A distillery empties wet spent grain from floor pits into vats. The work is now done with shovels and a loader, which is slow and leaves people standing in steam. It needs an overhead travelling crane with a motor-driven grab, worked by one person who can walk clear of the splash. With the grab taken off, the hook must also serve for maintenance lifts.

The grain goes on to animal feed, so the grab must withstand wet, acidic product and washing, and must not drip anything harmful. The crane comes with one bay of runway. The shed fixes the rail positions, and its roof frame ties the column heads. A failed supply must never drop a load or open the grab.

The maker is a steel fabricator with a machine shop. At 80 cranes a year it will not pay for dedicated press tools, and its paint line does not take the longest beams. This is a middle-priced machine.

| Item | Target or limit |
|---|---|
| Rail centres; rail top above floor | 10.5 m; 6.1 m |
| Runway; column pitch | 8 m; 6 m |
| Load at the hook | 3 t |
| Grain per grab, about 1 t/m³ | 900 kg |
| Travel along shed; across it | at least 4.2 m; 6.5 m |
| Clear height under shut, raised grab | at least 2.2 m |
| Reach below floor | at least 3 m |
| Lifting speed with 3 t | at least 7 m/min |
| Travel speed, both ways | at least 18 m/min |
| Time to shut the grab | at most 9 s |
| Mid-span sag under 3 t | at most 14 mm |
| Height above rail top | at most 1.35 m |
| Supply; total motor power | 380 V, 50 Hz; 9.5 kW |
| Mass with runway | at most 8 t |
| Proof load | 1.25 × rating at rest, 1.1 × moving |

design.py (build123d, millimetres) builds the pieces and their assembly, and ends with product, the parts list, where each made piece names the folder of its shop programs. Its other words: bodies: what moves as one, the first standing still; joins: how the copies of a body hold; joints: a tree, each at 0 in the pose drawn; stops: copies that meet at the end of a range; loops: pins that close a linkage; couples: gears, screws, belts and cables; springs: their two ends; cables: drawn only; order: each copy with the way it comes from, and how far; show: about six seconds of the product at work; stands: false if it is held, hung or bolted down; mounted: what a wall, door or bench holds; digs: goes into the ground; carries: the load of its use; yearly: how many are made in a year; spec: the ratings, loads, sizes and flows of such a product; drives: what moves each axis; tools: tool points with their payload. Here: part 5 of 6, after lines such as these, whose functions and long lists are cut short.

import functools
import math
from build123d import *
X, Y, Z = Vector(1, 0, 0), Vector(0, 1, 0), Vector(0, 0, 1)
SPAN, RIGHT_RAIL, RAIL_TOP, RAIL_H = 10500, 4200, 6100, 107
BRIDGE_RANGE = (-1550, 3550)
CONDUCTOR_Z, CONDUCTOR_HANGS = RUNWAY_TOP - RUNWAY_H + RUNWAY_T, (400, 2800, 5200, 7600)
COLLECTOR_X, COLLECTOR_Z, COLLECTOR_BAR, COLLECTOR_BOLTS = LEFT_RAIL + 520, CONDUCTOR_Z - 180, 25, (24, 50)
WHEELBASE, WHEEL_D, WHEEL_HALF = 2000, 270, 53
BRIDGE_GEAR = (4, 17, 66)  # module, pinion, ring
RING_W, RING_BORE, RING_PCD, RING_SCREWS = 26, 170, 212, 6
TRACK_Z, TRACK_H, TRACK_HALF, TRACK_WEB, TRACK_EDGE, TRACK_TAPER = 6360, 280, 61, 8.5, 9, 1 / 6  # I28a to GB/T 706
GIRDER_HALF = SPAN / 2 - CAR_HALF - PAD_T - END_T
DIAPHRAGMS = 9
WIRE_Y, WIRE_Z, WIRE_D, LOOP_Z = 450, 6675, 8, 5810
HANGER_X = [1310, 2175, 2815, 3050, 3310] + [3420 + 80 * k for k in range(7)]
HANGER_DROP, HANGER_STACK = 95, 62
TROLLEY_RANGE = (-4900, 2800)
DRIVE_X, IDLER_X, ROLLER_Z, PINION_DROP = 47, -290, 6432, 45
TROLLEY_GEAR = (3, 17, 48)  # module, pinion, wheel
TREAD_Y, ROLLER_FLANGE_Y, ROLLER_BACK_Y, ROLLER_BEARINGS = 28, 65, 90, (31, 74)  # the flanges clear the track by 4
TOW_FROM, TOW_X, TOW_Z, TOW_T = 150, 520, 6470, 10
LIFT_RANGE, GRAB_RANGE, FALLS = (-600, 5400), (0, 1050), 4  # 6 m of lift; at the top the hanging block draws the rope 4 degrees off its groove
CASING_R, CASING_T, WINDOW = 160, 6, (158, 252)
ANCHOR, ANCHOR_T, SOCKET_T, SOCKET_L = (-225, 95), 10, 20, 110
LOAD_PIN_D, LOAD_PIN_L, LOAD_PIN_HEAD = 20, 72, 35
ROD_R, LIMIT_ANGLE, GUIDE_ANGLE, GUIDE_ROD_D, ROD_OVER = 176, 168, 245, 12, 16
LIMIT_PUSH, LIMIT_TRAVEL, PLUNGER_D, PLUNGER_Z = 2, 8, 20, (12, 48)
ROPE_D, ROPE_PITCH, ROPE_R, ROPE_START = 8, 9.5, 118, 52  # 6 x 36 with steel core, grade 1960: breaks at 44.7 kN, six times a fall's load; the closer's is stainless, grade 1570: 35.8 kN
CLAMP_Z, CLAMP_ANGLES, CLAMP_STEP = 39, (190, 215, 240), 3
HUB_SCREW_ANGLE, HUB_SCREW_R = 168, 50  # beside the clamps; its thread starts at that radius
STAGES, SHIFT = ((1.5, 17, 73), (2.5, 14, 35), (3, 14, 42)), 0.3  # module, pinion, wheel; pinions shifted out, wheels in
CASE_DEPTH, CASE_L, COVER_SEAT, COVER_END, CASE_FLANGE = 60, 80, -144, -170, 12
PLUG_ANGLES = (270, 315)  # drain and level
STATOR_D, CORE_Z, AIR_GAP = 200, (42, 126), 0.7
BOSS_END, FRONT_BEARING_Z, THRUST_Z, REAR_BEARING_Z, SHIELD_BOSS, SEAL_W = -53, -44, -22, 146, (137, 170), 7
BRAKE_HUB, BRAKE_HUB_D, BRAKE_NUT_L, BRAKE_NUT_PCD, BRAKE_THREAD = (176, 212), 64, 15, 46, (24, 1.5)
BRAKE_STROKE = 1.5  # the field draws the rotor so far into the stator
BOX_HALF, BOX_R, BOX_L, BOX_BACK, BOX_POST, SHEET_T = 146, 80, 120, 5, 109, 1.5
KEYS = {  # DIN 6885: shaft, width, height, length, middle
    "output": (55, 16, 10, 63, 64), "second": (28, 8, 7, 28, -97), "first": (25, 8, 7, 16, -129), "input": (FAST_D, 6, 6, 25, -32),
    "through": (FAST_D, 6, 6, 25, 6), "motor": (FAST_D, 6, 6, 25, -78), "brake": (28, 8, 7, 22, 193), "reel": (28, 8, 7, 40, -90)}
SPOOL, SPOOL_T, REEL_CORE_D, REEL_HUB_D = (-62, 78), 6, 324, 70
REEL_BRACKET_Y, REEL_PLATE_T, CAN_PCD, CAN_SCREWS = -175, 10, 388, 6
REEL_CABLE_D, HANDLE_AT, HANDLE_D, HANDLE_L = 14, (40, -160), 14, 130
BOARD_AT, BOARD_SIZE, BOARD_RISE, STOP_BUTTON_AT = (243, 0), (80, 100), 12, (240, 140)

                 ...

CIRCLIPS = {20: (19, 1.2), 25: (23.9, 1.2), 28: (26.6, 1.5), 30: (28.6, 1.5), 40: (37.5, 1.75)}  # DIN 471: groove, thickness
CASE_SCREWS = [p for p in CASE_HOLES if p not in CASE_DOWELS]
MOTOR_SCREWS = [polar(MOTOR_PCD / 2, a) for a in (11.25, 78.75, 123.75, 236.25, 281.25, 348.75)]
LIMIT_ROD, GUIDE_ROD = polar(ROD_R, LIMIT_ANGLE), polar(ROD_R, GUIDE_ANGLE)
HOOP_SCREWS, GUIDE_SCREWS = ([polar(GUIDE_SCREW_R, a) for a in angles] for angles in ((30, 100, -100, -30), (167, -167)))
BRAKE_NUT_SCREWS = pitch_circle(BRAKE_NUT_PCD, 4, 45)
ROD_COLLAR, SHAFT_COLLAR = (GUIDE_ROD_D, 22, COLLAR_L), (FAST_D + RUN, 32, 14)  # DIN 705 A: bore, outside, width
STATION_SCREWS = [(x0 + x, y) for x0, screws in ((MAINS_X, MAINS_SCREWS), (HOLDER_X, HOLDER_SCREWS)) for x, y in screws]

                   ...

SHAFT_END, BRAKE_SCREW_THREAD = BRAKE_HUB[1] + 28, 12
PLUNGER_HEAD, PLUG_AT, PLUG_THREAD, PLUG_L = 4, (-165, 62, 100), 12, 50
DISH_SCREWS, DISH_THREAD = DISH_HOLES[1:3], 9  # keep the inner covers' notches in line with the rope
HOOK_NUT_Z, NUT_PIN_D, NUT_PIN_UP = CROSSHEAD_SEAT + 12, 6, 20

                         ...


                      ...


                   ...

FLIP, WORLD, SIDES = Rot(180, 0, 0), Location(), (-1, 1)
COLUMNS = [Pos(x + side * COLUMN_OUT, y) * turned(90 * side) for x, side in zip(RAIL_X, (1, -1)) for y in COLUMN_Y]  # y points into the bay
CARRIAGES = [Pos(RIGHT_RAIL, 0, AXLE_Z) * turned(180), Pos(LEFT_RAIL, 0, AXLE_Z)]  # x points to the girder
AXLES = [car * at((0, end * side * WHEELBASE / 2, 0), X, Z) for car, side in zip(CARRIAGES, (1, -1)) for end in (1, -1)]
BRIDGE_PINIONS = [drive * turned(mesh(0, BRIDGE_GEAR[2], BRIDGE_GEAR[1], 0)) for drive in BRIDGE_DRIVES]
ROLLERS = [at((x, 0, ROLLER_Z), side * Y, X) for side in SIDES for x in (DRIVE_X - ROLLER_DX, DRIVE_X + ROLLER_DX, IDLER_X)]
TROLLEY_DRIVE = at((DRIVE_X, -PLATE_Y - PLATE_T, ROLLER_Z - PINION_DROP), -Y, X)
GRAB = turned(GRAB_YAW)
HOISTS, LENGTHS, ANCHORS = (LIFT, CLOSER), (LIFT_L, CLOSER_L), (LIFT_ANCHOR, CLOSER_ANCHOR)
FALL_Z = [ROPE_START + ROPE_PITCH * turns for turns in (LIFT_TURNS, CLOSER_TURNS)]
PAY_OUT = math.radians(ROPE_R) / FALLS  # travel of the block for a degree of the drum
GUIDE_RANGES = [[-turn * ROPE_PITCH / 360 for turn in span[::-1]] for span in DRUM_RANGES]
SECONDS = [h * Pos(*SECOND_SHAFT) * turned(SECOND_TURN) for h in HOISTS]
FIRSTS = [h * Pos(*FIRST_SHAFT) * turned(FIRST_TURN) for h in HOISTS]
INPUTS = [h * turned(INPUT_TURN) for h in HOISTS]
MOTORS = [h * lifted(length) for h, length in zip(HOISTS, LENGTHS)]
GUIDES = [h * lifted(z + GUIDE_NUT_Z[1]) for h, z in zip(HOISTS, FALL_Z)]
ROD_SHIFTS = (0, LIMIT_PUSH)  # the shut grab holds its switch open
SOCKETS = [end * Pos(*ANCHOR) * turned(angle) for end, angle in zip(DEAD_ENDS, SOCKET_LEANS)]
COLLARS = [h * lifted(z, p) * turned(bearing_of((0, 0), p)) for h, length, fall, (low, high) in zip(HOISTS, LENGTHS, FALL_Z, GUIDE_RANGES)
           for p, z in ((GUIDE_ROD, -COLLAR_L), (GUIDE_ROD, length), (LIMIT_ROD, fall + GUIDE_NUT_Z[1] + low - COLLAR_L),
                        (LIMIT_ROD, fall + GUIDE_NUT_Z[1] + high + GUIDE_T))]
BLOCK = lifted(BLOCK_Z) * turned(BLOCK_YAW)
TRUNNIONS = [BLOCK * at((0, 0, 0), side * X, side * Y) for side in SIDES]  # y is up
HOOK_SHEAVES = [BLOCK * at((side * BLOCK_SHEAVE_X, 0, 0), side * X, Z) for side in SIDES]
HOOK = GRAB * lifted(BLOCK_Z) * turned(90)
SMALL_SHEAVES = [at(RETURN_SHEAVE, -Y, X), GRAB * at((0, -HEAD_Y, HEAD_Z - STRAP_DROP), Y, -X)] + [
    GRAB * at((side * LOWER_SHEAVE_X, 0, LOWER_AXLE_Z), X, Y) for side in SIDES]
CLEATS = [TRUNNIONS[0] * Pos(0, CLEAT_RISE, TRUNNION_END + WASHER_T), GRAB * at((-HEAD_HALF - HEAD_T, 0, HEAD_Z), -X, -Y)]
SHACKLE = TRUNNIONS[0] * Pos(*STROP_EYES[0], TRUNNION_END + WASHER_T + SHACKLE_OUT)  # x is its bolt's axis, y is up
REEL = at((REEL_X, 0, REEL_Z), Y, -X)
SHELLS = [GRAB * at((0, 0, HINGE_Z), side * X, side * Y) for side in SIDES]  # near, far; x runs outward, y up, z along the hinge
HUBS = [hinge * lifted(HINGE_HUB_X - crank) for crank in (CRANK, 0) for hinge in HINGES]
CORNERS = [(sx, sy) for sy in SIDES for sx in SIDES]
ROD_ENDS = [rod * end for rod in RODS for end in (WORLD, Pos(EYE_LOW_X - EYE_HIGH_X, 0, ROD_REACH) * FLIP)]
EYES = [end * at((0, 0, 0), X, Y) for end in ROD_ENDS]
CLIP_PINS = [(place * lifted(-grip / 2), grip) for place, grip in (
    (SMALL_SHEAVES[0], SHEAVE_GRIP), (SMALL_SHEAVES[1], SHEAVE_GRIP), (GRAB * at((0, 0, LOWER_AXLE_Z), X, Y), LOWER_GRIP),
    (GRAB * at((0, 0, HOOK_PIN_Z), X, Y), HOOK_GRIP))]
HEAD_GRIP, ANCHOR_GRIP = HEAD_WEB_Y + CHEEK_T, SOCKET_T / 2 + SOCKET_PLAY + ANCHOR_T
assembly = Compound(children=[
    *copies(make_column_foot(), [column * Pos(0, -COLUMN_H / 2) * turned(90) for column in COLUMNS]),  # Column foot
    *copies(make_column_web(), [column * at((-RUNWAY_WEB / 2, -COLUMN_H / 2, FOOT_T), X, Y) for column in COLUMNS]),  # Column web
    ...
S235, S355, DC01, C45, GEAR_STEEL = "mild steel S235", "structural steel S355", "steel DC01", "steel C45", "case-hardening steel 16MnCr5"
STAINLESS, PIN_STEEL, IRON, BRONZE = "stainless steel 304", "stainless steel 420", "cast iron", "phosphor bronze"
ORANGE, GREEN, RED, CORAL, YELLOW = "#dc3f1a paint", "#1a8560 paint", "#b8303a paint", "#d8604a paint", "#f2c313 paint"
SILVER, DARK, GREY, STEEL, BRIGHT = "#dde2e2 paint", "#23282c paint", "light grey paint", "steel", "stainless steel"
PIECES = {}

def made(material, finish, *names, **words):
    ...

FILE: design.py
def bought(what, *names, **words):
    for name in names:
        PIECES[name] = {"bought": what, **words}


def thread(male, d, pitch, start, end):
    start, end = ((0, 0, p) if isinstance(p, (int, float)) else p for p in (start, end))
    return [{"male": male, "d": d, "pitch": pitch, "from": start, "to": end}]


made(S235, DARK, "Column foot", "Column web", "Column flange", "Runway web", "Runway flange", "Corbel web", "Corbel flange", "Runway stop", "Conductor bracket",
     "Bridge vane", "Runway stiffener", "Runway tie", "Station plate")
made(S355, DARK, "Reel arm", "Cable stay")
made(S235, ORANGE, "Carriage inner half", "Carriage outer half", "Carriage cap", "Joint pad", "Axle pad", "Drive pad", "Keeper plate", "Diaphragm",
     "Girder slope", "Girder side", "Girder lid", "Girder end plate", "Shoulder plate", "Shoulder rib", "Track stop", "Wire bracket", "Collector arm",
     "Collector stub", "Cable trunk", "Cabinet bar", "Trolley vane")
made(S235, "zinc steel", "Collector bar", "Axle spacer", "Bearing spacer", "Cover spacer", "Rope clamp")
made(S355, "zinc steel", "Tie spacer", "Plate spacer")
made(S235, GREY, "Cabinet back", "Cabinet post")
made(DC01, GREY, "Cabinet roof", "Cabinet floor", "Cabinet cover")
made(C45, STEEL, "Bridge wheel", "Bridge axle", "Gear ring", "Bridge pinion", "Trolley pinion", "Geared roller", "Plain roller", "Shaft sleeve",
     "Lift through shaft", "Closer through shaft", "Motor shaft", "Rotor stop", "Brake nut", "Hook sheave")
made(C45, YELLOW, "Crosshead")
made(S355, GREEN, "Trolley motor plate", "Trolley rear plate", "Idler plate")
made(S355, SILVER, "Lift hanger", "Closer hanger", "Anchor lug", "Return inner cheek", "Return outer cheek", "Gear flange", "Motor flange",
     "Lift casing", "Closer casing", "Drive hub", "Idle hub")
made(S235, SILVER, "Rope guide", "Guide hoop")
made(S235, GREEN, "Plate rim", "Idler rib", "Tow arm", "Control box back", "Control box post")
made(DC01, GREEN, "Control box front wall", "Control box rear wall", "Control box cover")
made(DC01, SILVER, "Fan cowl")
made(S355, STEEL, "Roller stud", "Lift drum", "Reel shaft")
made(GEAR_STEEL, STEEL, "Output wheel", "Second shaft", "Second wheel", "First shaft", "First wheel", "Input pinion")
made(IRON, SILVER, "Gear case", "Gear cover", "Motor frame", "Motor shield")
made(IRON, "cast iron", "Brake wheel")
made(BRONZE, "bronze", "Guide nut")
made(IRON, RED, "Lift brake ring", folder="brake_ring")
made(IRON, SILVER, "Closer brake ring", folder="brake_ring")
made("spring steel", "blackened steel", "Brake spring")
made(S235, CORAL, "Reel foot", "Reel bracket", "Reel boss", "Reel flange", "Reel core", "Reel hub")
made(S355, CORAL, "Reel handle")
made(DC01, CORAL, "Reel can", "Rear reel can")
made(DC01, YELLOW, "Sheave cover")
made(S235, YELLOW, "Cleat bracket", "Strop lug")
made(C45, GREEN, "Return sheave", folder="small_sheave")
made(STAINLESS, BRIGHT, "Grab sheave", "Closer drum")
for _name, _finish in (("Reel washer", CORAL), ("Block washer", YELLOW), ("Head washer", SILVER), ("Rod pin washer", SILVER)):
    made(STAINLESS, _finish, _name, folder="end_washer")
# The white of the grab and of both hoists is an epoxy paint for food contact; skins and lips stay bare.
made(STAINLESS, SILVER, "Head plate", "Head web", "Head top", "Lifting lug", "Sheave strap", "Strap doubler", "Strap ear", "Head spacer", "Rod tube", "Rod cap", "Rod eye",
     "Eye hub", "Beam channel", "Beam top", "Beam end", "Beam rib", "Hinge sleeve", "Block cheek", "Block skirt", "Shell side", "Side lip",
     "Right cranked arm", "Left cranked arm", "Straight arm", "Rod lug", "Rim bar", "Shell brace", "Shell guide", "Hinge hub")
made(STAINLESS, BRIGHT, "Shell skin", "Shell lip", "Lift guide rod", "Closer guide rod", "Lift limit rod", "Closer limit rod")
made(PIN_STEEL, BRIGHT, "Sheave pin", "Lower axle", "Hook pin", "Head shaft", "Rod pin", "Hinge pin")
made(BRONZE, "bronze", "Eye bush", "Hinge bush", "Guide bush", "Thrust washer")
made("FR4", "green plastic", "Stop relay board")
PIECES["Motor shaft"]["threads"] = thread(True, *BRAKE_THREAD, BRAKE_HUB[1] - 3, SHAFT_END)
PIECES["Brake nut"]["threads"] = thread(False, *BRAKE_THREAD, 0, BRAKE_NUT_L)

bought("rolled light rail 24 kg/m, Q235", "Rail", material=S235, finish=STEEL)
bought("rolled I-section I28a GB/T 706, cut to length by the mill", "Track", material=S235, finish=ORANGE)
bought("shrouded conductor bar 380 V 100 A with hanger clips", "Conductor bar", material="PVC", finish="dark green plastic", grams=6500,
       threads=[t for z in CONDUCTOR_HANGS for t in thread(False, 8, 1.25, (0, 0, z + 25), (0, -20, z + 25))])
bought("current collector 380 V 60 A", "Current collector", material="PA6-GF30", finish="black plastic", grams=600,
       threads=thread(False, 8, 1.25, (0, -COLLECTOR_BAR / 2, 0), (0, -COLLECTOR_BAR, 0)))
bought("rubber crane buffer 80 x 80, M12 stud", "Buffer", material="rubber NR", finish="black rubber", grams=600, threads=thread(True, 12, 1.75, 0, -14))
bought("brake gear motor 380 V 800 W, 1380 rpm, 15:1 gearbox", "Bridge gear motor", material=IRON, finish=GREEN, grams=27000)
bought("brake gear motor 380 V 800 W, 1380 rpm, 15:1 gearbox", "Bridge motor output", material=C45, finish=STEEL, grams=600)
bought("brake gear motor 380 V 400 W, 1380 rpm, 9.2:1 gearbox", "Trolley gear motor", material=IRON, finish=GREEN, grams=18000)
bought("brake gear motor 380 V 400 W, 1380 rpm, 9.2:1 gearbox", "Trolley motor output", material=C45, finish=STEEL, grams=500)
for _hoist, _watts in (("Lift", 4500), ("Closer", 3000)):
    for _part, _grams in (("stator", 17000), ("rotor", 7000)):
        bought(f"frameless conical-rotor motor 380 V {_watts} W, 1380 rpm, class F", f"{_hoist} {_part}", material="electrical steel M400-50A",
               finish="copper" if _part == "stator" else STEEL, grams=_grams)
bought("conical brake lining 222 x 30 x 5", "Brake lining", material="bakelite", finish="brown plastic", grams=200)
bought("jaw coupling size 24 with spider, hub bored 19 H7 with keyway", "Coupling half", material=C45, finish=STEEL, grams=450)
LIMIT_SWITCH = "terminal box 380 V 25 A with 8-pole socket and spring-centred two-way limit switch 24 V 3 A, IP65"
bought(LIMIT_SWITCH, "Limit switch box", material="aluminium A380", finish=SILVER, grams=1300,
       threads=thread(True, 25, 1.5, PLUG_AT, tuple(Y * PLUG_THREAD + PLUG_AT)))
bought(LIMIT_SWITCH, "Limit plunger", material="brass C360", finish="brass", threads=thread(False, 12, 1.75, PLUNGER_Z[0], PLUNGER_Z[0] + 20))
bought("keyed circular plug M25, 4 poles 380 V 25 A and 4 signal poles, IP67", "Motor plug", material="PA6 V0", finish="black plastic", grams=120,
       threads=thread(False, 25, 1.5, 0, PLUG_THREAD + 3))
bought("load pin M20, 20 kN, 24 V 1 W, with overload and slack-rope contacts 3 A, IP67", "Load pin", material=PIN_STEEL, finish=BRIGHT, grams=380,
       threads=thread(True, LOAD_PIN_D, 2.5, 5 - 2 * ANCHOR_GRIP, -LOAD_PIN_L))

bought("inductive limit switch 40 x 40 x 118, 20 mm range, 24 V 0.2 A, IP68", "Travel limit switch", material="PBT-GF30", finish="grey plastic", grams=300)
bought("wedge socket for 8 mm rope", "Wedge socket", material="cast steel", finish=SILVER, grams=700)
bought("wire rope clip EN 13411-5 for 8 mm rope", "Rope clip", material="cast steel", finish="zinc steel")
for _name, (_bore, _d, _length) in (("Set collar", ROD_COLLAR), ("Shaft collar", SHAFT_COLLAR)):
    bought(f"set collar DIN 705 A, bore {_bore:.0f}", _name, material=STAINLESS, finish=BRIGHT,
           threads=thread(False, 6, 1, (_bore / 2, 0, _length / 2), (_d / 2, 0, _length / 2)))
bought("vent plug M10 x 1.5", "Vent plug", material="brass C360", finish="brass", threads=thread(True, 10, 1.5, 0, -11))
bought("screw plug M10 x 1.5 with sealing ring", "Oil plug", material=C45, finish="zinc steel", threads=thread(True, 10, 1.5, 0, -11))
bought("pack of shim rings 50 x 75, 2 thick", "Hinge shim", material=STAINLESS, finish=BRIGHT)
bought("forged shank hook DIN 15401 no. 1.6, 3.2 t, with latch", "Hook", material="alloy steel 42CrMo4", finish=YELLOW,
       threads=thread(True, 30, 3.5, HOOK_NUT_Z - 1, HOOK_NUT_Z + 32))
bought("hook nut M30, cross-drilled with its hook", "Hook nut", material="alloy steel 42CrMo4", finish=YELLOW, threads=thread(False, 30, 3.5, 0, 28))
bought("spring pin ISO 8752 6 x 50", "Hook nut pin", material="spring steel", finish="blackened steel")
bought("galvanised wire 8 mm with swaged M12 studs", "Festoon wire", material=C45, finish="zinc steel",
       threads=[t for s in SIDES for t in thread(True, 12, 1.75, s * (GIRDER_HALF - 16), s * (GIRDER_HALF + 40))])
bought("festoon pulley hanger for 8 mm wire", "Festoon hanger", material=DC01, finish="#1d4f9c paint", grams=350)
bought("slit cable cleat for 14 mm", "Cable cleat", material="PA6-GF30", finish="black plastic", grams=200)
bought("stainless D shackle, 16 wide inside, for an M8 bolt", "Strop shackle", material=STAINLESS, finish=BRIGHT)
bought("spiral spring cassette 25 N m, 12 turns", "Spring cassette", "Spring arbor", material="spring steel", finish="blackened steel")
bought("slip ring unit, 8 rings: 4 x 20 A 380 V and 4 x 5 A signal, bore 20", "Brush gear", "Slip rings", material="PBT-GF30 V0", finish="black plastic", grams=400)
bought("top-hat rail EN 60715 35 x 7.5 x 380", "Long top-hat rail", material="galvanised steel DX51D", finish="zinc steel")
bought("top-hat rail EN 60715 35 x 7.5 x 220", "Short top-hat rail", material="galvanised steel DX51D", finish="zinc steel")
for _name, _what, _grams in (
        ("Isolator", "isolator switch 3-pole 380 V 40 A with door shaft", 300), ("Main breaker", "circuit breaker (fuse) 3-pole 380 V D32 A", 380),
        ("Phase relay", "phase sequence relay 380 V", 130), ("Main contactor", "contactor 380 V 40 A with mirror contact, coil 24 V", 900),
        ("Control transformer", "isolating transformer with rectifier and fuse, 380 V to 24 V, 100 W", 2400), ("PLC", "PLC 24 V, 16 inputs, 12 relay outputs", 550),
        ("Radio receiver", "radio remote receiver 24 V, 8 channels, start and stop relays", 350),
        ("Reversing starter", "interlocked reversing contactor pair 380 V 9 A, coils 24 V", 750),
        ("Bridge motor breaker", "motor circuit breaker 380 V, overload 2 to 3.2 A", 280),
        *[(f"{_axis} starter", f"compact reversing starter with circuit breaker 380 V, overload {_amps} A, coils 24 V", 900)
          for _axis, _amps in (("Lift", "9 to 14"), ("Trolley", "1 to 1.6"), ("Closer", "6 to 10"))],
        ("Terminal strip", "terminal strip 12 x 4 mm2, 32 A", 150)):
    bought(_what + ", rail clip", _name, material="PA6 V0", finish="grey plastic", grams=_grams)
bought("emergency stop button 22 mm, 24 V 3 A", "Stop button", material="PA6 V0", finish="red plastic", grams=70, threads=thread(True, 22, 1.5, 0, -14))
bought("padlockable door handle 22 mm for a 6 mm switch shaft", "Isolator handle", material="PA6 V0", finish="red plastic", grams=90, threads=thread(True, 22, 1.5, 0, -14))
bought("bulkhead aerial 433 MHz with lead", "Aerial", material="PA6", finish="black plastic", grams=80, threads=thread(True, 22, 1.5, 0, -14))
bought("enclosed main and emergency switch 3-pole 380 V 63 A, padlockable, IP65", "Mains switch", material="PC V0", finish="yellow plastic", grams=900)
bought("radio handset 433 MHz, 8 buttons, start and emergency stop", "Handset", material="PA6-GF30", finish="yellow plastic", grams=280)
bought("wall holder for the handset", "Handset holder", material="PA6", finish="black plastic")
bought("ring nut M22 x 1.5", "Stop button nut", "Panel nut", material="PA6", finish="black plastic", threads=thread(False, 22, 1.5, 0, 6))
bought("cable gland M25 x 1.5, long thread", "Cable gland", material="PA6", finish="black plastic", threads=thread(True, 25, 1.5, 0, -15))
bought("gland lock nut M25 x 1.5", "Gland nut", material="PA6", finish="black plastic", threads=thread(False, 25, 1.5, 0, 5))
bought("cable grommet for a 30 hole", "Reel grommet", material="rubber EPDM", finish="black rubber")
bought("cable grommet for a 24 hole", "Core grommet", material="rubber EPDM", finish="black rubber")
bought("two-cable end grommet for 60 x 40 tube", "Trunk grommet", material="rubber EPDM", finish="black rubber")
bought("earth weld stud M6 x 16 with lugs and nut", "Earth stud", material=S235, finish="copper")
bought("hexagon spacer M3 x 12, male and female", "Board pillar", material="brass C360", finish="brass",
       threads=thread(True, 3, 0.5, 0, -BOX_BACK) + thread(False, 3, 0.5, BOARD_RISE, BOARD_RISE - 7))
for _name, _what in (("Wheel", "sealed ball bearing 6210-2RS"), ("Roller", "sealed ball bearing 6206-2RS"), ("Gear", "BEARING 6204"), ("Reel", "BEARING 6005"),
                     ("Output", "ball bearing 6012"), ("Drum", "sealed ball bearing 6016-2RS"), ("Pinion", "cylindrical roller bearing NUP206"),
                     ("Motor", "cylindrical roller bearing NU206"), ("Cover", "cylindrical roller bearing NU204"), ("Sheave", "sealed sheave roller bearing SL04 5008")):
    bought(_what, f"{_name} bearing inner", f"{_name} bearing outer", material="bearing steel 100Cr6", finish=STEEL)
bought("thrust ball bearing 51107", "Thrust bearing seat", "Thrust bearing runner", material="bearing steel 100Cr6", finish=STEEL)
for _name, _size in (("Output", "60 x 80"), ("Input", "19 x 40"), ("Boss", "30 x 62"), ("Winding", "40 x 62"), ("Brake", "30 x 52")):
    bought(f"shaft seal {_size} x {SEAL_W}", f"{_name} seal", material="rubber NBR", finish="black rubber")
for _d in CIRCLIPS:
    bought(f"circlip DIN 471 {_d}", f"Circlip {_d}", material="spring steel", finish="blackened steel", flexible=_d > 20)
for _name, _key in (("Output", "output"), ("Second", "second"), ("First", "first"), ("Shaft", "input"), ("Brake", "brake"), ("Reel", "reel")):
    bought("parallel key DIN 6885 A {} x {} x {}".format(*KEYS[_key][1:4]), f"{_name} key", material=C45, finish=STEEL)
# Screws in tapped holes go in with sealing threadlocker, and the reducer's joint faces get liquid gasket; neither is listed as a join
for _what, *_names in (
        ("ISO4017 M8x16", "Keeper bolt"), ("ISO4017 M8x20", "Control box bolt", "Cabinet bolt", "Conductor bolt"), ("ISO4017 M8x25", "Collector bolt", "Rope clamp bolt"),
        ("ISO4017 M8x45", "Shackle bolt"), ("ISO7040 M8", "Shackle nut"), ("ISO4017 M12x35", "Reel arm bolt"), ("ISO4017 M20x65", "Joint bolt"), ("ISO4017 M24x250", "Tie bolt"),
        ("ISO4017 M24x200", "Head tie bolt"), ("ISO10642 M10x40", "Gear ring screw"), ("ISO4762 M5x12", "Switch screw", "Brush gear screw", "Station screw"),
        ("ISO4762 M5x40", "Cleat screw"), ("ISO4762 M6x20", "Limit box screw"), ("ISO4762 M8x20", "Gear motor screw"), ("ISO4762 M6x25", "Guide screw", "Brake nut screw"),
        ("ISO4762 M8x110", "Case screw", "Motor tie screw"), ("ISO4762 M10x30", "Motor screw"), ("ISO4762 M10x100", "Cross bolt"), ("ISO7045 M3x6", "Board screw"),
        ("ISO7045 M4x5", "Rail screw"), ("ISO7045 M5x8", "Can screw", "Cassette screw", "Sheave cover screw"), ("ISO7045 M5x12", "Cover screw", "Cowl screw"),
        ("ISO7040 M12", "Wire nut", "Reel arm nut"), ("ISO4032 M20", "Joint nut"), ("ISO7040 M10", "Cross bolt nut"), ("ISO7040 M20", "Anchor nut"),
        ("ISO7040 M24", "Tie nut", "Reel nut", "Block nut", "Head nut", "Rod pin nut"), ("ISO7089 M20", "Joint washer"),
        ("ISO4017 M16x260", "Rope guard bolt"), ("ISO7040 M16", "Rope guard nut"), ("ISO4026 M6x8", "Collar screw"), ("ISO4026 M8x16", "Collector screw", "Hub screw"),
        ("ISO4762 M6x35", "Hoop screw"), ("ISO7089 M24", "Gauge washer"), ("ISO2338 8x20", "Case dowel")):
    bought(_what, *_names)
for _name, _finish in (("Head nut", SILVER), ("Rod pin nut", SILVER), ("Block nut", YELLOW), ("Reel nut", CORAL), ("Anchor nut", SILVER)):
    PIECES[_name]["finish"] = _finish


# ---------------------------------------------------------------- order of assembly, bodies and joins
BODIES, JOINS = {"runway": []}, []


def one(name, k=0): return f"{name}-{k + 1}"
def some(name, count, k=0): return [one(name, count * k + i) for i in range(count)]
def listed(names): return [names] if isinstance(names, str) else list(names)


def put(body, names, source=None, travel=150, **joins):
    """A step: these copies of that body come in from source; weld=, press= and so on name what they are joined to."""
    names = listed(names)
    BODIES.setdefault(body, []).extend(names)
    for kind, others in joins.items():
        JOINS.extend([name, other, kind] for name in names for other in listed(others))
    return {"put": names, **({"from": tuple(source), "travel": travel} if source is not None else {})}


def put_bearing(name, k, inner, outer, source, travel=150):
    """Both rings in one step; inner and outer are (body, the copy that the ring is pressed on or None)."""
    rings = [put(body, one(f"{name} bearing {ring}", k), source, travel, press=seat or []) for ring, (body, seat) in (("inner", inner), ("outer", outer))]
    return {**rings[0], "put": rings[0]["put"] + rings[1]["put"]}


def together(*parts): return {**parts[0], "put": [name for part in parts for name in part["put"]]}


def group(name, parts, source, travel):
    return [{"group": name, "steps": parts}, {"put": ["@" + name], "from": tuple(source), "travel": travel}]


def axes(place): return [Vector(way(place, v)) for v in (X, Y, Z)]


def runway_steps():
    yield put("runway", some("Column foot", 4))
    for k, place in enumerate(COLUMNS):
        foot, web, flanges, inward = one("Column foot", k), one("Column web", k), some("Column flange", 2, k), axes(place)[1]
        yield put("runway", web, Z, weld=foot)
        yield put("runway", flanges[0], inward, weld=[web, foot])
        yield put("runway", flanges[1], -inward, weld=[web, foot])
        yield put("runway", one("Corbel web", k), inward, weld=flanges[0])
        yield put("runway", some("Corbel flange", 2, k), inward, weld=[one("Corbel web", k), flanges[0]])
    for k in range(2):
        web, (lower, upper) = one("Runway web", k), some("Runway flange", 2, k)
        yield from group(f"runway beam {k + 1}", [put("runway", lower, weld=some("Corbel flange", 4, k)[::2]), put("runway", web, Z, weld=lower),
                                                  put("runway", upper, Z, weld=web)], Z, 500)
        for i, side in enumerate(SIDES):
            yield put("runway", some("Runway stiffener", 4, k)[i::2], side * X, weld=[web, lower, upper])
            yield put("runway", one("Runway tie", 2 * k + i), Z, weld=[upper, one("Column flange", 4 * k + 2 * i)])
        yield put("runway", [one("Rail", k), *some("Runway stop", 2, k)], Z, weld=upper)
    yield put("runway", some("Bridge vane", 2), Z, weld="Runway flange-2")
    yield put("runway", some("Conductor bracket", 4), X, weld="Runway flange-3")
    yield put("runway", "Station plate-1", X, weld="Column flange-5")
    yield put("runway", some("Conductor bar", 4), -Z)
    yield put("runway", some("Conductor bolt", 16), Z)
    yield put("runway", ["Mains switch-1", "Handset holder-1"], X)
    yield put("runway", some("Station screw", len(STATION_SCREWS)), X)
    yield put("runway", "Handset-1", Z, rests="Handset holder-1")


def carriage_steps(k):
    inboard, along, _ = axes(CARRIAGES[k])
    halves = one("Carriage outer half", k), one("Carriage inner half", k)
    yield put("bridge", halves[0])
    yield put("bridge", halves[1], inboard, weld=halves[0])
    for i, side in enumerate(SIDES):
        yield put("bridge", one("Carriage cap", 2 * k + i), side * along, weld=halves)
    yield put("bridge", some("Axle pad", 2, k), -inboard, weld=halves[0])
    yield put("bridge", [one("Joint pad", k), one("Drive pad", k), one("Axle pad", 4 + k)], inboard, weld=halves[1])
    for n in (2 * k, 2 * k + 1):
        body, wheel = f"bridge wheel {n + 1}", one("Bridge wheel", n)
        parts = [put(body, wheel)] + [put_bearing("Wheel", 2 * n + i, ("bridge", None), (body, wheel), side * inboard) for i, side in enumerate(SIDES)]
        parts.insert(2, put("bridge", one("Bearing spacer", n), inboard))
        if n == 2 * k:
            parts += [put(body, one("Gear ring", k), inboard), put(body, some("Gear ring screw", RING_SCREWS, k), inboard)]
        parts += [put("bridge", one("Axle spacer", 2 * n + i), side * inboard) for i, side in enumerate(SIDES)]
        yield from group(body, parts, -Z, 400)
        yield put("bridge", one("Bridge axle", n), -inboard, 300)
        yield put("bridge", one("Keeper plate", n), Z, 350)
        yield put("bridge", some("Keeper bolt", 2, n), -inboard)
    body, shaft = f"bridge pinion {k + 1}", one("Bridge motor output", k)
    yield from group(body, [together(put("bridge", one("Bridge gear motor", k)), put(body, shaft)),
                            put(body, one("Bridge pinion", k), -inboard, press=shaft)], inboard, 200)
    yield put("bridge", some("Gear motor screw", 4, k), inboard, 450)
    for i, side in enumerate(SIDES):
        yield put("bridge", one("Buffer", 2 * k + i), side * along)


def girder_steps():
    sides, slopes = some("Girder side", 2), some("Girder slope", 2)
    yield put("bridge", "Track-1")
    yield put("bridge", some("Diaphragm", DIAPHRAGMS), Z)
    for k, side in enumerate(SIDES):
        yield put("bridge", slopes[k], side * Y, 300, weld="Track-1")
    yield put("bridge", sides[0], Z, 700, weld=[slopes[0], *some("Diaphragm", DIAPHRAGMS)])
    yield put("bridge", sides[1], Z, 700, weld=[slopes[1], sides[0]])
    for k, out in enumerate((X, -X)):
        end = one("Girder end plate", k)
        yield put("bridge", one("Girder lid", k), Z, 400, weld=sides)
        yield put("bridge", end, out, weld=["Track-1", *sides, *slopes])
        yield put("bridge", one("Shoulder plate", k), out, weld=end)
        yield put("bridge", some("Shoulder rib", 2, k), Z, 700, weld=[end, one("Shoulder plate", k)])
        yield put("bridge", one("Wire bracket", k), Y, weld=end)
    yield put("bridge", some("Track stop", 2), -Y, 350, weld="Track-1")
    yield put("bridge", some("Trolley vane", 2), Y, 400, weld=slopes[1])
    yield put("bridge", ["Collector stub-1", "Cable trunk-1", *some("Cabinet bar", 2)], Y, 300, weld=sides[1])
    yield put("bridge", "Cable trunk-2", Y, 300, weld=sides[1])
    yield put("bridge", "Collector arm-1", Y, 300, weld="Collector stub-1")
    for k, side in enumerate(SIDES):
        yield put("bridge", one("Trunk grommet", k), side * X, 30, press=one("Cable trunk", k))


def gland_steps(body, numbers, out):
    yield put(body, [one("Cable gland", n) for n in numbers], out, 60)
    yield put(body, [one("Gland nut", n) for n in numbers], -out, 20)


def cabinet_steps():
    back, rails = "Cabinet back-1", some("Long top-hat rail", 3)
    yield put("bridge", back)
    yield put("bridge", [*some("Cabinet post", 4), "Earth stud-1"], Y, weld=back)
    yield put("bridge", "Cabinet roof-1", Z, 300, weld=back)
    yield put("bridge", "Cabinet floor-1", -Z, 300, weld=[back, "Cabinet roof-1"])
    yield from gland_steps("bridge", range(5), -Z)
    yield put("bridge", "Aerial-1", -Z, 60)
    yield put("bridge", "Panel nut-2", Z, 20)
    yield put("bridge", rails + some("Board pillar", 4), Y, 250)
    yield put("bridge", some("Rail screw", 6), Y, 250)
    for rail, units in zip(rails, (["Isolator-1", "Main breaker-1", "Phase relay-1", "Main contactor-1", "Control transformer-1"],
                                   ["PLC-1", "Radio receiver-1", "Reversing starter-1"], some("Terminal strip", 3) + some("Bridge motor breaker", 2))):
        yield put("bridge", units, Y, 250, clamp=rail)
    yield put("bridge", "Stop relay board-1", Y, 250)
    yield put("bridge", some("Board screw", 4), Y, 250)


def bridge_steps():
    for k in range(2):
        yield from group(f"end carriage {k + 1}", list(carriage_steps(k)), Z, 600)
    yield from group("girder", list(girder_steps()), Z, 1200)
    for k, inboard in enumerate((-X, X)):
        yield put("bridge", some("Joint bolt", 8, k), -inboard, 300)
        yield put("bridge", some("Joint washer", 8, k), inboard)
        yield put("bridge", some("Joint nut", 8, k), inboard)
        yield put("bridge", one("Buffer", 5 - k), inboard)
    yield put("bridge", "Travel limit switch-1", X)
    yield put("bridge", some("Switch screw", 2), X)
    yield from group("collectors", [put("bridge", "Collector bar-1"), put("bridge", some("Current collector", 4), -X, 400),
                                    put("bridge", some("Collector screw", 4), -Z)], -Y, 300)
    yield put("bridge", some("Collector bolt", 2), Y)
    yield from group("cabinet", list(cabinet_steps()), Y, 400)
    yield put("bridge", some("Cabinet bolt", 4), Y, 300)
    yield from group("cabinet cover", [put("bridge", "Cabinet cover-1"), put("bridge", "Earth stud-2", -Y, weld="Cabinet cover-1"),
                                       put("bridge", ["Stop button-1", "Isolator handle-1"], Y), put("bridge", ["Stop button nut-1", "Panel nut-1"], -Y)], Y, 150)
    yield put("bridge", some("Cover screw", 4), Y)
    yield put("bridge", "Festoon wire-1", X, SPAN)
    yield {**together(*[put(f"hanger {k + 1}", one("Festoon hanger", k)) for k in range(len(HANGER_X))]), "along": "Festoon wire-1"}
    for k, out in enumerate((X, -X)):
        yield put("bridge", one("Wire nut", k), out)


def side_plate_steps(plate, fittings, rollers, inward):
    yield put("trolley", plate)
    yield put("trolley", [one("Roller stud", n) for n in rollers], inward, press=plate, weld=plate)
    yield put("trolley", fittings, -inward, weld=plate)
    for n in rollers:
        body, roller, stud = f"roller {n + 1}", one("Geared roller", n) if n < 2 else one("Plain roller", n - 2), one("Roller stud", n)
        races = [put_bearing("Roller", 2 * n + i, ("trolley", None), (body, roller), side * inward) for i, side in enumerate((1, -1))]
        yield from group(body, [put(body, roller), *races], inward, 150)
        yield put("trolley", one("Circlip 30", n), inward, snap=stud)


def sheave_group(name, body, frame, n, source, travel):
    axis = axes((SMALL_SHEAVES + HOOK_SHEAVES)[n])[2]
    return group(body, [put(body, name), put_bearing("Sheave", n, (frame, None), (body, name), axis)], source, travel)


def pinned(body, pin, n):
    """A headed pin and its circlip."""
    axis = axes(CLIP_PINS[n][0])[2]
    return [put(body, pin, -axis, CLIP_PINS[n][1] + 15), put(body, one("Circlip 40", n), axis, 15, snap=pin)]


def hoist_steps(k, name, frame):
    """Casing, reducer, drum, motor and rope guide of one hoist."""
    side, up, out = axes(HOISTS[k])
    drum_body, second, first, fast, rotor, guide, limit, socket = (
        f"{name.lower()} {part}" for part in ("drum", "second shaft", "first shaft", "input", "rotor", "guide", "limit", "socket"))
    casing, flange, case, motor, wheel = f"{name} casing-1", one("Gear flange", k), one("Gear case", k), one("Motor frame", k), one("Output wheel", k)
    keys, keyed, far = some("Shaft key", 4, k), axes(INPUTS[k])[0], LENGTHS[k] + 200
    def radial(angle): return way(HOISTS[k], polar(1, angle))
    def inside(step, lift): return {"put": step["put"], "path": [tuple(lift * 15), tuple(out * far)]}

    yield put(frame, casing)
    yield put(frame, flange, -out, weld=casing)
    yield put(frame, one("Motor flange", k), out, weld=casing)
    yield put(frame, some(f"{name} hanger", 2), up, weld=casing)
    yield put(frame, some("Anchor lug", 2, k), radial(135), weld=casing)
    if k == 0:
        yield put(frame, ["Return inner cheek-1", "Return outer cheek-1"], -up, weld=casing)
        yield from sheave_group("Return sheave-1", "return sheave", frame, 0, -up, 300)
        yield from pinned(frame, "Sheave pin-1", 0)

    # The rope guide's hoop goes in aslant through the window; the halves of its nut lie apart until the drum is in.
    window, nuts = Vector(radial(sum(WINDOW) / 2)), some("Guide nut", 2, k)
    pivot = point(HOISTS[k], *polar(25, sum(WINDOW) / 2 + 90), FALL_Z[k])
    yield {**put(guide, one("Guide hoop", k), window, 400), "turn": {"at": pivot, "axis": tuple(window), "angle": -50 * SIDES[k]}}
    for nut, rise in zip(nuts, (-50, 41)):
        yield {**put(guide, nut), "path": [tuple(out * 25), tuple(up * rise - side * 10), tuple(window * 400)]}

    yield put(frame, one("Output seal", k), -out, press=flange)
    yield put_bearing("Output", k, (drum_body, wheel), (frame, flange), -out)
    yield put_bearing("Pinion", 2 * k, (second, one("Second shaft", k)), (frame, flange), -out)
    yield put(drum_body, wheel, -out)
    yield put(second, one("Second shaft", k), -out)
    yield put(frame, some("Case dowel", 2, 2 * k), -out, press=flange)
    yield from group(f"{name} gear case", [
        put(frame, case), put_bearing("Gear", 2 * k, (fast, one("Input pinion", k)), (frame, case), -out),
        put_bearing("Gear", 2 * k + 1, (first, one("First shaft", k)), (frame, case), -out), put(fast, one("Input pinion", k), -out),
        inside(put(fast, keys[0]), keyed),
        *group(f"{name} through shaft", [put(fast, f"{name} through shaft-1"), put(fast, keys[1], keyed),
                                         put(fast, one("Shaft sleeve", k), -out, press=[f"{name} through shaft-1", one("Input pinion", k)])], out, 100),
        put(frame, one("Vent plug", k), up), *[put(frame, plug, radial(a)) for plug, a in zip(some("Oil plug", 2, k), PLUG_ANGLES)]], -out, far)
    yield put_bearing("Pinion", 2 * k + 1, (second, one("Second shaft", k)), (frame, case), -out)
    yield put(second, one("Second key", k), axes(SECONDS[k])[0], 20)
    yield put(second, one("Second wheel", k), -out, press=one("Second shaft", k))
    yield put(second, one("Circlip 28", k), -out, snap=one("Second shaft", k))
    yield from group(first, [put(first, one("First shaft", k)), put(first, one("First key", k), axes(FIRSTS[k])[0]),
                             put(first, one("First wheel", k), -out, press=one("First shaft", k)),
                             put(first, one("Circlip 25", k), -out, snap=one("First shaft", k))], -out, 150)
    yield put(frame, some("Case dowel", 2, 2 * k + 1), -out, press=case)
    yield put_bearing("Cover", 2 * k, (fast, one("Input pinion", k)), (frame, one("Gear cover", k)), -out)
    yield put_bearing("Cover", 2 * k + 1, (first, one("First shaft", k)), (frame, one("Gear cover", k)), -out)
    yield put(frame, one("Gear cover", k), -out)
    yield put(frame, some("Case screw", len(CASE_SCREWS), k), -out, 200)

    yield put(drum_body, one("Input seal", k), out, far, press=wheel)
    yield inside(put(drum_body, one("Output key", k)), side)
    yield put(fast, one("Shaft collar", k), out, far)
    yield {**put(fast, one("Collar screw", len(COLLARS) + k), window), "aside": {nuts[1]: tuple(out * 40)}}
    yield inside(put(fast, keys[2]), keyed)
    welded, move = group(drum_body, [put(drum_body, f"{name} drum-1"), put(drum_body, one("Drive hub", k), -out, weld=f"{name} drum-1"),
                                     put(drum_body, one("Idle hub", k), out, weld=f"{name} drum-1"),
                                     put_bearing("Drum", k, (frame, motor), (drum_body, one("Idle hub", k)), out)], out, far)
    yield welded
    yield {**move, "aside": {nuts[0]: tuple(up * 11), nuts[1]: tuple(-up * 11)}}
    yield put(guide, some("Hoop screw", len(HOOP_SCREWS), k), out, far)
    yield put(drum_body, one("Hub screw", k), radial(HUB_SCREW_ANGLE), 200)
    yield put(fast, one("Coupling half", 2 * k), out, 200, press=f"{name} through shaft-1")

    shaft, shield = one("Motor shaft", k), one("Motor shield", k)
    yield from group(f"{name} motor", [
        put(frame, motor), put(frame, f"{name} stator-1", out, press=motor), put_bearing("Motor", 2 * k, (rotor, shaft), (frame, motor), -out),
        together(put(frame, one("Thrust bearing seat", k), out, 200, press=motor), put(fast, one("Thrust bearing runner", k))),
        put(fast, one("Brake spring", k), out, 200),
        *group(rotor, [put(rotor, shaft), put(rotor, f"{name} rotor-1", -out, 250, press=shaft), put(rotor, one("Rotor stop", k), -out, 250)], out, 260),
        put(frame, one("Boss seal", k), -out, press=motor), put(rotor, keys[3], keyed), put(rotor, one("Coupling half", 2 * k + 1), -out, press=shaft)], out, 200)
    yield put(frame, some("Motor screw", len(MOTOR_SCREWS), k), out, 300)
    yield from group(f"{name} shield", [put(frame, shield), put_bearing("Motor", 2 * k + 1, (rotor, shaft), (frame, shield), -out),
                                        put(frame, one("Winding seal", k), -out, press=shield)], out, 150)
    yield put(frame, one("Brake seal", k), out, press=shield)
    yield put(rotor, one("Brake key", k), keyed)
    yield from group(f"{name} brake wheel", [put(rotor, one("Brake wheel", k)), put(rotor, one("Brake lining", k), out, glue=one("Brake wheel", k))], out, 150)
    yield put(rotor, one("Brake nut", k), out)
    yield put(rotor, some("Brake nut screw", len(BRAKE_NUT_SCREWS), k), out)
    yield put(frame, f"{name} brake ring-1", out)
    yield put(frame, some("Motor tie screw", 4, k), out)
    yield put(frame, one("Fan cowl", k), out)
    for i, screw in enumerate(some("Cowl screw", 4, k)):
        yield put(frame, screw, radial(90 * i))
    yield together(put(frame, one("Limit switch box", k), -side), put(limit, one("Limit plunger", k)))
    yield put(frame, some("Limit box screw", 2, k), -side)
    yield put(frame, one("Motor plug", k), up, 30)

    for i, angle in enumerate(CLAMP_ANGLES):
        yield put(drum_body, one("Rope clamp", len(CLAMP_ANGLES) * k + i), radial(angle))
        yield put(drum_body, one("Rope clamp bolt", len(CLAMP_ANGLES) * k + i), radial(angle))
    collars = some("Set collar", 4, k)
    yield from group(guide, [put(guide, one("Rope guide", k)), put(guide, one("Guide bush", k), out, press=one("Rope guide", k))], window, 150)
    yield put(guide, some("Guide screw", len(GUIDE_SCREWS), k), out, 35)
    yield put(frame, f"{name} guide rod-1", -out, far)
    yield put(frame, collars[0], -out, 200)
    yield put(frame, collars[1], out, 350)
    yield put(limit, collars[2:], window)
    yield put(limit, f"{name} limit rod-1", -out, far)
    for i, (body, angle) in enumerate(((frame, GUIDE_ANGLE), (limit, LIMIT_ANGLE))):
        yield put(body, some("Collar screw", 2, 2 * k + i), radial(angle))
    yield put(socket, one("Wedge socket", k), -side)
    yield put(frame, one("Load pin", k), out, 80)
    yield put(frame, one("Anchor nut", k), -out, 40)
    yield put(socket, one("Rope clip", k), -side, 60)


def control_box_steps():
    back, rails = "Control box back-1", some("Short top-hat rail", 2)
    yield put("trolley", back)
    yield put("trolley", [*some("Control box post", 4), "Earth stud-3"], -X, weld=back)
    yield put("trolley", "Control box front wall-1", -Y, 200, weld=back)
    yield put("trolley", "Control box rear wall-1", Y, 200, weld=[back, "Control box front wall-1"])
    yield from gland_steps("trolley", range(5, 9), Y)
    yield put("trolley", rails, -X)
    yield put("trolley", some("Rail screw", 10)[6:], -X)


def reel_arm_steps():
    yield from group("reel arm", [put("trolley", "Reel arm-1"), put("trolley", "Reel foot-1", Z, weld="Reel arm-1"),
                                  put("trolley", "Reel bracket-1", -Z, weld="Reel foot-1"), put("trolley", "Reel boss-1", -Y, weld="Reel bracket-1"),
                                  put("trolley", "Cable stay-1", Y, weld="Reel arm-1")], Z, 600)
    yield put("trolley", some("Reel arm bolt", 2), Y, 45)
    yield put("trolley", some("Reel arm nut", 2), -Y, 30)


def reel_steps():
    hub, shaft, flanges = "Reel hub-1", "Reel shaft-1", some("Reel flange", 2)
    yield put("reel", hub)
    yield put("reel", flanges[0], -Y, weld=hub)
    yield put("reel", "Reel core-1", Y, 200, weld=flanges[0])
    yield put("reel", flanges[1], Y, weld=[hub, "Reel core-1"])
    yield put("reel", "Reel handle-1", Y, weld=flanges[1])
    yield put("reel", "Reel grommet-1", Y, press=flanges[1])
    yield put("reel", "Core grommet-1", way(REEL, -Y), 60, press="Reel core-1")
    for i, side in enumerate(SIDES):
        yield put_bearing("Reel", i, ("trolley", None), ("reel", hub), side * Y)
    yield together(put("reel", "Spring cassette-1", -Y), put("trolley", "Spring arbor-1"))
    yield put("reel", some("Cassette screw", 4), -Y)
    yield from group("reel shaft", [put("trolley", shaft), put("trolley", "Reel key-1", way(REEL, X))], -Y, 350)
    yield put("trolley", "Circlip 25-3", Y, snap=shaft)
    yield together(put("reel", "Brush gear-1", Y), put("trolley", "Slip rings-1", press=shaft))
    yield put("trolley", "Circlip 20-1", Y, snap=shaft)
    yield put("reel", some("Brush gear screw", 2), Y)
    yield put("reel", "Reel can-1", -Y, 200)
    yield put("reel", "Rear reel can-1", Y, 300)
    for i, side in enumerate(SIDES):
        yield put("reel", some("Can screw", CAN_SCREWS, i), side * Y, 250)


def trolley_steps():
    for plate, fittings, rollers, inward in (("Trolley motor plate-1", some("Plate rim", 2), (0, 1), Y), ("Idler plate-1", "Idler rib-1", (2,), Y),
                                             ("Trolley rear plate-1", "Tow arm-1", (3, 4), -Y), ("Idler plate-2", "Idler rib-2", (5,), -Y)):
        yield from group(plate + " with rollers", list(side_plate_steps(plate, fittings, rollers, inward)), -inward, 200)
    yield from group("main hoist", [*hoist_steps(0, "Lift", "trolley"), *reel_arm_steps()], -Z, 400)
    for k in range(3):
        yield {"put": put("trolley", [one("Tie spacer", k), *some("Plate spacer", 2, k)])["put"], "from": (1, 0, 0), "travel": 900}
        yield put("trolley", some("Gauge washer", 2, k), X, 900)
        yield put("trolley", one("Tie bolt", k), Y, 300)
    yield put("trolley", some("Tie nut", 3), -Y)
    shaft = "Trolley motor output-1"
    yield from group("trolley drive", [together(put("trolley", "Trolley gear motor-1"), put("trolley pinion", shaft)),
                                       put("trolley pinion", "Trolley pinion-1", Y, press=shaft)], -Y, 200)
    yield put("trolley", some("Gear motor screw", 4, 2), -Y, 350)
    yield put("trolley", "Travel limit switch-2", -Z)
    yield put("trolley", some("Switch screw", 2, 1), Y)
    yield from gland_steps("trolley", [9], -Z)
    yield from group("control box", list(control_box_steps()), -X, 150)
    yield put("trolley", some("Control box bolt", 4), -X)
    yield put("trolley", ["Lift starter-1", "Trolley starter-1"], -X, clamp="Short top-hat rail-2")
    yield put("trolley", ["Closer starter-1", "Terminal strip-4"], -X, clamp="Short top-hat rail-1")
    yield from group("control box cover", [put("trolley", "Control box cover-1"), put("trolley", "Earth stud-4", X, weld="Control box cover-1")], -X, 150)
    yield put("trolley", some("Cover screw", 4, 1), -X)
    yield {"group": "reel", "steps": list(reel_steps())}
    yield {"put": ["@reel"], "path": [(0, 60, 0), (0, 0, -600)]}
    yield put("trolley", "Reel washer-1", -Y)
    yield put("trolley", "Reel nut-1", -Y)


def hook_block_steps():
    yield put("hook block", "Crosshead-1")
    yield put("head", "Hook-1", -Z)
    yield together(put("hook block", "Thrust bearing seat-3", Z), put("head", "Thrust bearing runner-3"))
    yield put("head", "Hook nut-1", Z)
    yield put("head", "Hook nut pin-1", axes(HOOK)[1], press=["Hook-1", "Hook nut-1"])
    for k, washer in enumerate(("Cleat bracket-1", "Block washer-1")):
        out = axes(TRUNNIONS[k])[2]
        yield put("hook block", one("Sheave cover", 2 * k), out)
        yield put("hook block", some("Sheave cover screw", len(DISH_SCREWS), k), out)
        yield put("hook block", one("Cover spacer", 2 * k), out)
        yield from sheave_group(one("Hook sheave", k), f"hook sheave {k + 1}", "hook block", 4 + k, out, 150)
        for name in (one("Cover spacer", 2 * k + 1), one("Sheave cover", 2 * k + 1)):
            yield put("hook block", name, out)
        if k:
            yield put("hook block", washer, out)
        else:
            yield from group("cleat bracket", [put("hook block", washer), put("hook block", "Strop lug-1", out, weld=washer)], out, 150)
        yield put("hook block", one("Block nut", k), out)
    yield put("hook block", "Cable cleat-1", axes(CLEATS[0])[2])
    yield put("hook block", some("Cleat screw", 2), axes(CLEATS[0])[2])
    yield put("hook block", "Strop shackle-1", -Z, 100)
    yield put("hook block", "Shackle bolt-1", axes(SHACKLE)[0], 100)
    yield put("hook block", "Shackle nut-1", -axes(SHACKLE)[0], 100)


def shell_steps(k, body):
    out, _, along = axes(SHELLS[k])
    skin, lip, sides, lugs = one("Shell skin", k), one("Shell lip", k), some("Shell side", 2, k), some("Rod lug", 2, k)
    arms = some("Straight arm", 2) if k else ["Right cranked arm-1", "Left cranked arm-1"]
    yield put(body, skin)
    yield put(body, lip, -Z, weld=skin)
    yield put(body, sides, Z, 900, weld=skin)
    yield put(body, one("Shell brace", k), Z, weld=sides)
    yield put(body, lugs, Z, 600, weld=skin)
    yield put(body, one("Rim bar", k), Z, 500, weld=[skin, *lugs])
    for i, side in enumerate(SIDES):
        hub = 2 + i if k else 1 - i
        yield put(body, [one("Side lip", 2 * k + i), arms[i]], side * along, weld=sides[i])
        yield put(body, one("Hinge hub", hub), side * along, weld=arms[i])
        if k:
            yield put(body, one("Shell guide", i), side * along, weld=one("Side lip", 2 + i))
    for hub in (2 * k, 2 * k + 1):
        yield put(body, one("Hinge bush", hub), -axes(HUBS[hub])[2], press=one("Hinge hub", hub))


def beam_steps():
    along, across, _ = axes(GRAB)
    channel, top, cheeks = "Beam channel-1", "Beam top-1", some("Block cheek", 4)
    yield put("beam", channel)
    yield put("beam", some("Beam rib", 2), Z, 200, weld=channel)
    for k, side in enumerate(SIDES):
        yield put("beam", one("Beam end", k), side * along, weld=channel)
        yield put("beam", one("Hinge sleeve", k), side * along, weld=[one("Beam end", k), one("Beam rib", k)])
    yield put("beam", top, Z, weld=[channel, *some("Beam end", 2)])
    yield put("beam", cheeks, Z, weld=top)
    for k, side in enumerate(SIDES):
        yield put("beam", one("Block skirt", k), side * across, weld=[top, cheeks[0], cheeks[3]])
    for k in range(2):
        yield from sheave_group(one("Grab sheave", 1 + k), f"lower sheave {k + 1}", "beam", 2 + k, Z, 300)
    yield put("beam", some("Rope guard bolt", 2), along, 300)
    yield put("beam", some("Rope guard nut", 2), -along)
    yield from pinned("beam", "Lower axle-1", 2)


def rod_steps(k):
    body, tube = f"rod {k + 1}", one("Rod tube", k)
    yield put(body, tube)
    for n in (2 * k, 2 * k + 1):
        pin, _, inward = axes(ROD_ENDS[n])
        yield put(body, one("Rod cap", n), -inward, weld=tube)
        yield put(body, one("Rod eye", n), -inward, weld=one("Rod cap", n))
        yield put(body, one("Eye hub", n), pin, weld=one("Rod eye", n))
    for n in (2 * k, 2 * k + 1):
        yield put(body, one("Eye bush", n), axes(ROD_ENDS[n])[0], press=one("Eye hub", n))


def head_steps():
    along, across, _ = axes(GRAB)
    webs = some("Head web", 2)
    yield put("head", "Head top-1")
    yield put("head", webs, -Z, weld="Head top-1")
    yield put("head", some("Lifting lug", 2), Z, weld="Head top-1")
    for k, side in enumerate(SIDES):
        yield put("head", one("Head plate", k), side * along, weld=["Head top-1", *webs])
    yield put("head", "Cable cleat-2", -along)
    yield put("head", some("Cleat screw", 2, 1), -along)
    yield put("head", some("Tie spacer", 5)[3:], -Z)
    yield from group("closing hoist", list(hoist_steps(1, "Closer", "head")), -Z, 300)
    yield put("head", some("Head tie bolt", 2), across, 300)
    yield put("head", some("Tie nut", 5)[3:], -across)


def grab_steps():
    along, across, _ = axes(GRAB)
    yield from beam_steps()
    yield from group("near shell", list(shell_steps(0, "near shell")), -across, 800)
    yield from group("far shell", list(shell_steps(1, "far shell")), across, 800)
    for k, side in enumerate(SIDES):
        *between, outer = some("Hinge shim", 3, k)
        yield put("beam", between, Z, 250)
        yield put("beam", one("Thrust washer", k), side * along)
        yield put("beam", outer, side * along)
        yield put("beam", one("Hinge pin", k), side * along, 300)
        yield put("beam", one("Cross bolt", k), side * across, 300)
        yield put("beam", one("Cross bolt nut", k), -side * across, 300)
    yield from group("head", list(head_steps()), Z, 600)
    straps = some("Sheave strap", 2)
    yield from group("strap", [put("head", "Strap ear-1"), put("head", straps, along, weld="Strap ear-1"), put("head", "Strap ear-2", along, weld=straps),
                               put("head", "Strap doubler-1", -across, weld=straps[0]),
                               *sheave_group("Grab sheave-1", "head sheave", "head", 1, -Z, 250), *pinned("head", "Sheave pin-2", 1)], -across, 900)
    yield put("head", some("Head spacer", 2), Z)
    yield put("head", some("Head shaft", 2), along, 700)
    for k, (side, far) in enumerate(CORNERS):
        rod, move = group(f"rod {k + 1}", list(rod_steps(k)), side * along, 200)
        yield rod
        yield {**move, "turn": {"at": point(EYES[2 * k + 1], 0, 0, 0), "axis": tuple(along), "angle": 10 * far}}
        shell = "near shell" if k < 2 else "far shell"
        yield put(shell, one("Rod pin", k), side * along, 200)
        yield put(shell, one("Rod pin washer", k), -side * along)
        yield put(shell, one("Rod pin nut", k), -side * along)
    for k, side in enumerate(SIDES):
        yield put("head", some("Head washer", 4)[k::2], side * along)
        yield put("head", some("Head nut", 4)[k::2], side * along)


ORDER = [*runway_steps(), *bridge_steps(), *trolley_steps(), *group("hook block", list(hook_block_steps()), -Z, 300),
         *group("grab", list(grab_steps()), -Z, 300), *pinned("head", "Hook pin-1", 3)]

# ---------------------------------------------------------------- joints
JOINTS, COUPLES, STOPS, SPRINGS = [], [], [], []
TREAD_R = ROLLER_Z - TRACK_Z - flange_top((TREAD_Y + TRACK_HALF) / 2)


def hinge(name, on, place, moves=None, **words):
    JOINTS.append({"name": name, "type": "hinge", "on": on, "moves": moves or name, "at": point(place, 0, 0, 0), "axis": way(place, Z), **words})


def slide(name, on, where, axis, span, kind="slide", moves=None, **words):
    JOINTS.append({"name": name, "type": kind, "on": on, "moves": moves or name, "at": where, "axis": tuple(axis), "range": list(span), **words})


def couple(follows, drive, *between, **words):
    COUPLES.append({"follows": follows, "drive": drive, **({"between": between} if between else {}), **words})


def stop(joint, value, *between):
    STOPS.append({"joint": joint, "at": value, "between": between})


slide("bridge", "runway", (RIGHT_RAIL, 0, RAIL_TOP), Y, BRIDGE_RANGE, lifts_off=True)  # it rests on its rails by its weight
slide("trolley", "bridge", (DRIVE_X, 0, TRACK_Z), X, TROLLEY_RANGE, lifts_off=True)  # it rests on the flange by its weight, and rises only by its play
for _k, _met in enumerate(("Plain roller-1", "Trolley motor plate-1")):
    stop("bridge", BRIDGE_RANGE[_k], one("Buffer", 1 - _k), one("Runway stop", _k))
    stop("trolley", TROLLEY_RANGE[_k], _met, one("Buffer", 4 + _k))
ROPE_ENDS = [point(socket, 0, -SOCKET_L, 0) for socket in SOCKETS]
slide("lift", "trolley", ROPE_ENDS[0], -Z, LIFT_RANGE, "cord", "hook block")
# The hook turns freely on its bearing. A steel strop from block to head draws taut at about a quarter turn, while the cable's loop is still slack.
hinge("swivel", "hook block", BLOCK, "head", holds_by="hand")
slide("grab", "head", ROPE_ENDS[1], -Z, GRAB_RANGE, "cord", "beam")
for _shell, _place in zip(("near shell", "far shell"), SHELLS):
    hinge(_shell, "beam", _place, range=[0, 54])

for _k in range(4):
    hinge(f"rod {_k + 1}", "head", EYES[2 * _k + 1], range=[-6.5, 6.5])
    hinge(f"bridge wheel {_k + 1}", "bridge", AXLES[_k])
LOOPS = [{"between": [f"rod {k + 1}", "near shell" if k < 2 else "far shell"], "at": point(EYES[2 * k], 0, 0, 0), "axis": way(GRAB, X)} for k in range(4)]
for _k, _place in enumerate(ROLLERS):
    hinge(f"roller {_k + 1}", "trolley", _place * lifted(50))
couple("roller 1", "trolley", "Geared roller-1", "Track-1", friction=True, planet=True, ratio=-math.degrees(1 / TREAD_R))
hinge("trolley pinion", "trolley", TROLLEY_DRIVE)
couple("trolley pinion", "roller 1", "Trolley pinion-1", "Geared roller-1", ratio=-TROLLEY_GEAR[2] / TROLLEY_GEAR[1])
couple("roller 2", "trolley pinion", "Geared roller-2", "Trolley pinion-1", ratio=-TROLLEY_GEAR[1] / TROLLEY_GEAR[2])
for _k, (_name, _frame, _cord) in enumerate((("lift", "trolley", "lift"), ("closer", "head", "grab"))):
    hinge(f"bridge pinion {_k + 1}", "bridge", BRIDGE_PINIONS[_k])
    couple(f"bridge wheel {2 * _k + 1}", "bridge", one("Bridge wheel", 2 * _k), one("Rail", _k), friction=True, planet=True, ratio=-SIDES[_k] * math.degrees(2 / WHEEL_D))
    couple(f"bridge pinion {_k + 1}", f"bridge wheel {2 * _k + 1}", one("Bridge pinion", _k), one("Gear ring", _k), ratio=-BRIDGE_GEAR[2] / BRIDGE_GEAR[1])
    hinge(f"{_name} drum", _frame, HOISTS[_k])
    couple(f"{_name} drum", _cord, ratio=1 / PAY_OUT, cable=True)
    _train = (("drum", None, None, "Output wheel"), ("second shaft", SECONDS, "Second shaft", "Second wheel"),
              ("first shaft", FIRSTS, "First shaft", "First wheel"), ("input", INPUTS, "Input pinion", None))
    for (_slow, _, _, _wheel), (_fast, _places, _pinion, _), (_, _few, _many) in zip(_train, _train[1:], STAGES[::-1]):
        hinge(f"{_name} {_fast}", _frame, _places[_k] * lifted(-CASE_DEPTH))
        couple(f"{_name} {_fast}", f"{_name} {_slow}", one(_pinion, _k), one(_wheel, _k), ratio=-_many / _few)
    slide(f"{_name} brake", f"{_name} input", point(MOTORS[_k], 0, 0, THRUST_Z), way(HOISTS[_k], Z), (-BRAKE_STROKE, 0), moves=f"{_name} rotor")
    stop(f"{_name} brake", -BRAKE_STROKE, one("Rotor stop", _k), one("Thrust bearing runner", _k))
    stop(f"{_name} brake", 0, one("Brake lining", _k), f"{_name.title()} brake ring-1")
    SPRINGS.append({"copy": one("Brake spring", _k), "from": [f"{_name} input", point(MOTORS[_k], 0, 0, THRUST_Z + 12)],
                    "to": [f"{_name} rotor", point(MOTORS[_k], 0, 0, CORE_Z[0])]})
    slide(f"{_name} guide", _frame, point(GUIDES[_k], *GUIDE_ROD, 0), way(HOISTS[_k], Z), GUIDE_RANGES[_k])
    couple(f"{_name} guide", f"{_name} drum", one("Guide nut", 2 * _k), f"{_name.title()} drum-1", ratio=-ROPE_PITCH / 360)
    # The working range ends where the guide meets a collar of the limit rod. In the overrun, 40 at the block, it pushes the rod and trips the switch;
    _travel = [side * LIMIT_TRAVEL - ROD_SHIFTS[_k] for side in SIDES]
    _freed = {"after": {_cord: GRAB_RANGE[1] / 2}} if ROD_SHIFTS[_k] else {}  # the shut grab's guide holds its rod until the grab opens
    slide(f"{_name} limit", _frame, point(HOISTS[_k], *LIMIT_ROD, 0), way(HOISTS[_k], Z), _travel, **_freed)
    for _end in _travel:
        stop(f"{_name} limit", _end, one("Limit plunger", _k), one("Limit switch box", _k))
    hinge(f"{_name} socket", _frame, SOCKETS[_k], slack=True)
for _name, _on, _place in zip(("return sheave", "head sheave", "lower sheave 1", "lower sheave 2", "hook sheave 1", "hook sheave 2"),
                              ("trolley", "head", "beam", "beam", "hook block", "hook block"), SMALL_SHEAVES + HOOK_SHEAVES):
    hinge(_name, _on, _place)
hinge("reel", "trolley", REEL)
COIL_R = (REEL_CORE_D + REEL_CABLE_D) / 2
couple("reel", "lift", ratio=math.degrees(1 / COIL_R), cable=True)
for _k, _x in enumerate(HANGER_X):
    _share = (TOW_X + TROLLEY_RANGE[1] + HANGER_STACK * (_k + 0.5) - _x) / TROLLEY_RANGE[1]
    slide(f"hanger {_k + 1}", "bridge", (_x, WIRE_Y, WIRE_Z), X, [_share * end for end in TROLLEY_RANGE])
    couple(f"hanger {_k + 1}", "trolley", ratio=_share, cable=True)


# ---------------------------------------------------------------- ropes and cables
def via(body, place, p, direction): return [body, point(place, *p), way(place, Vector(direction).normalized())]
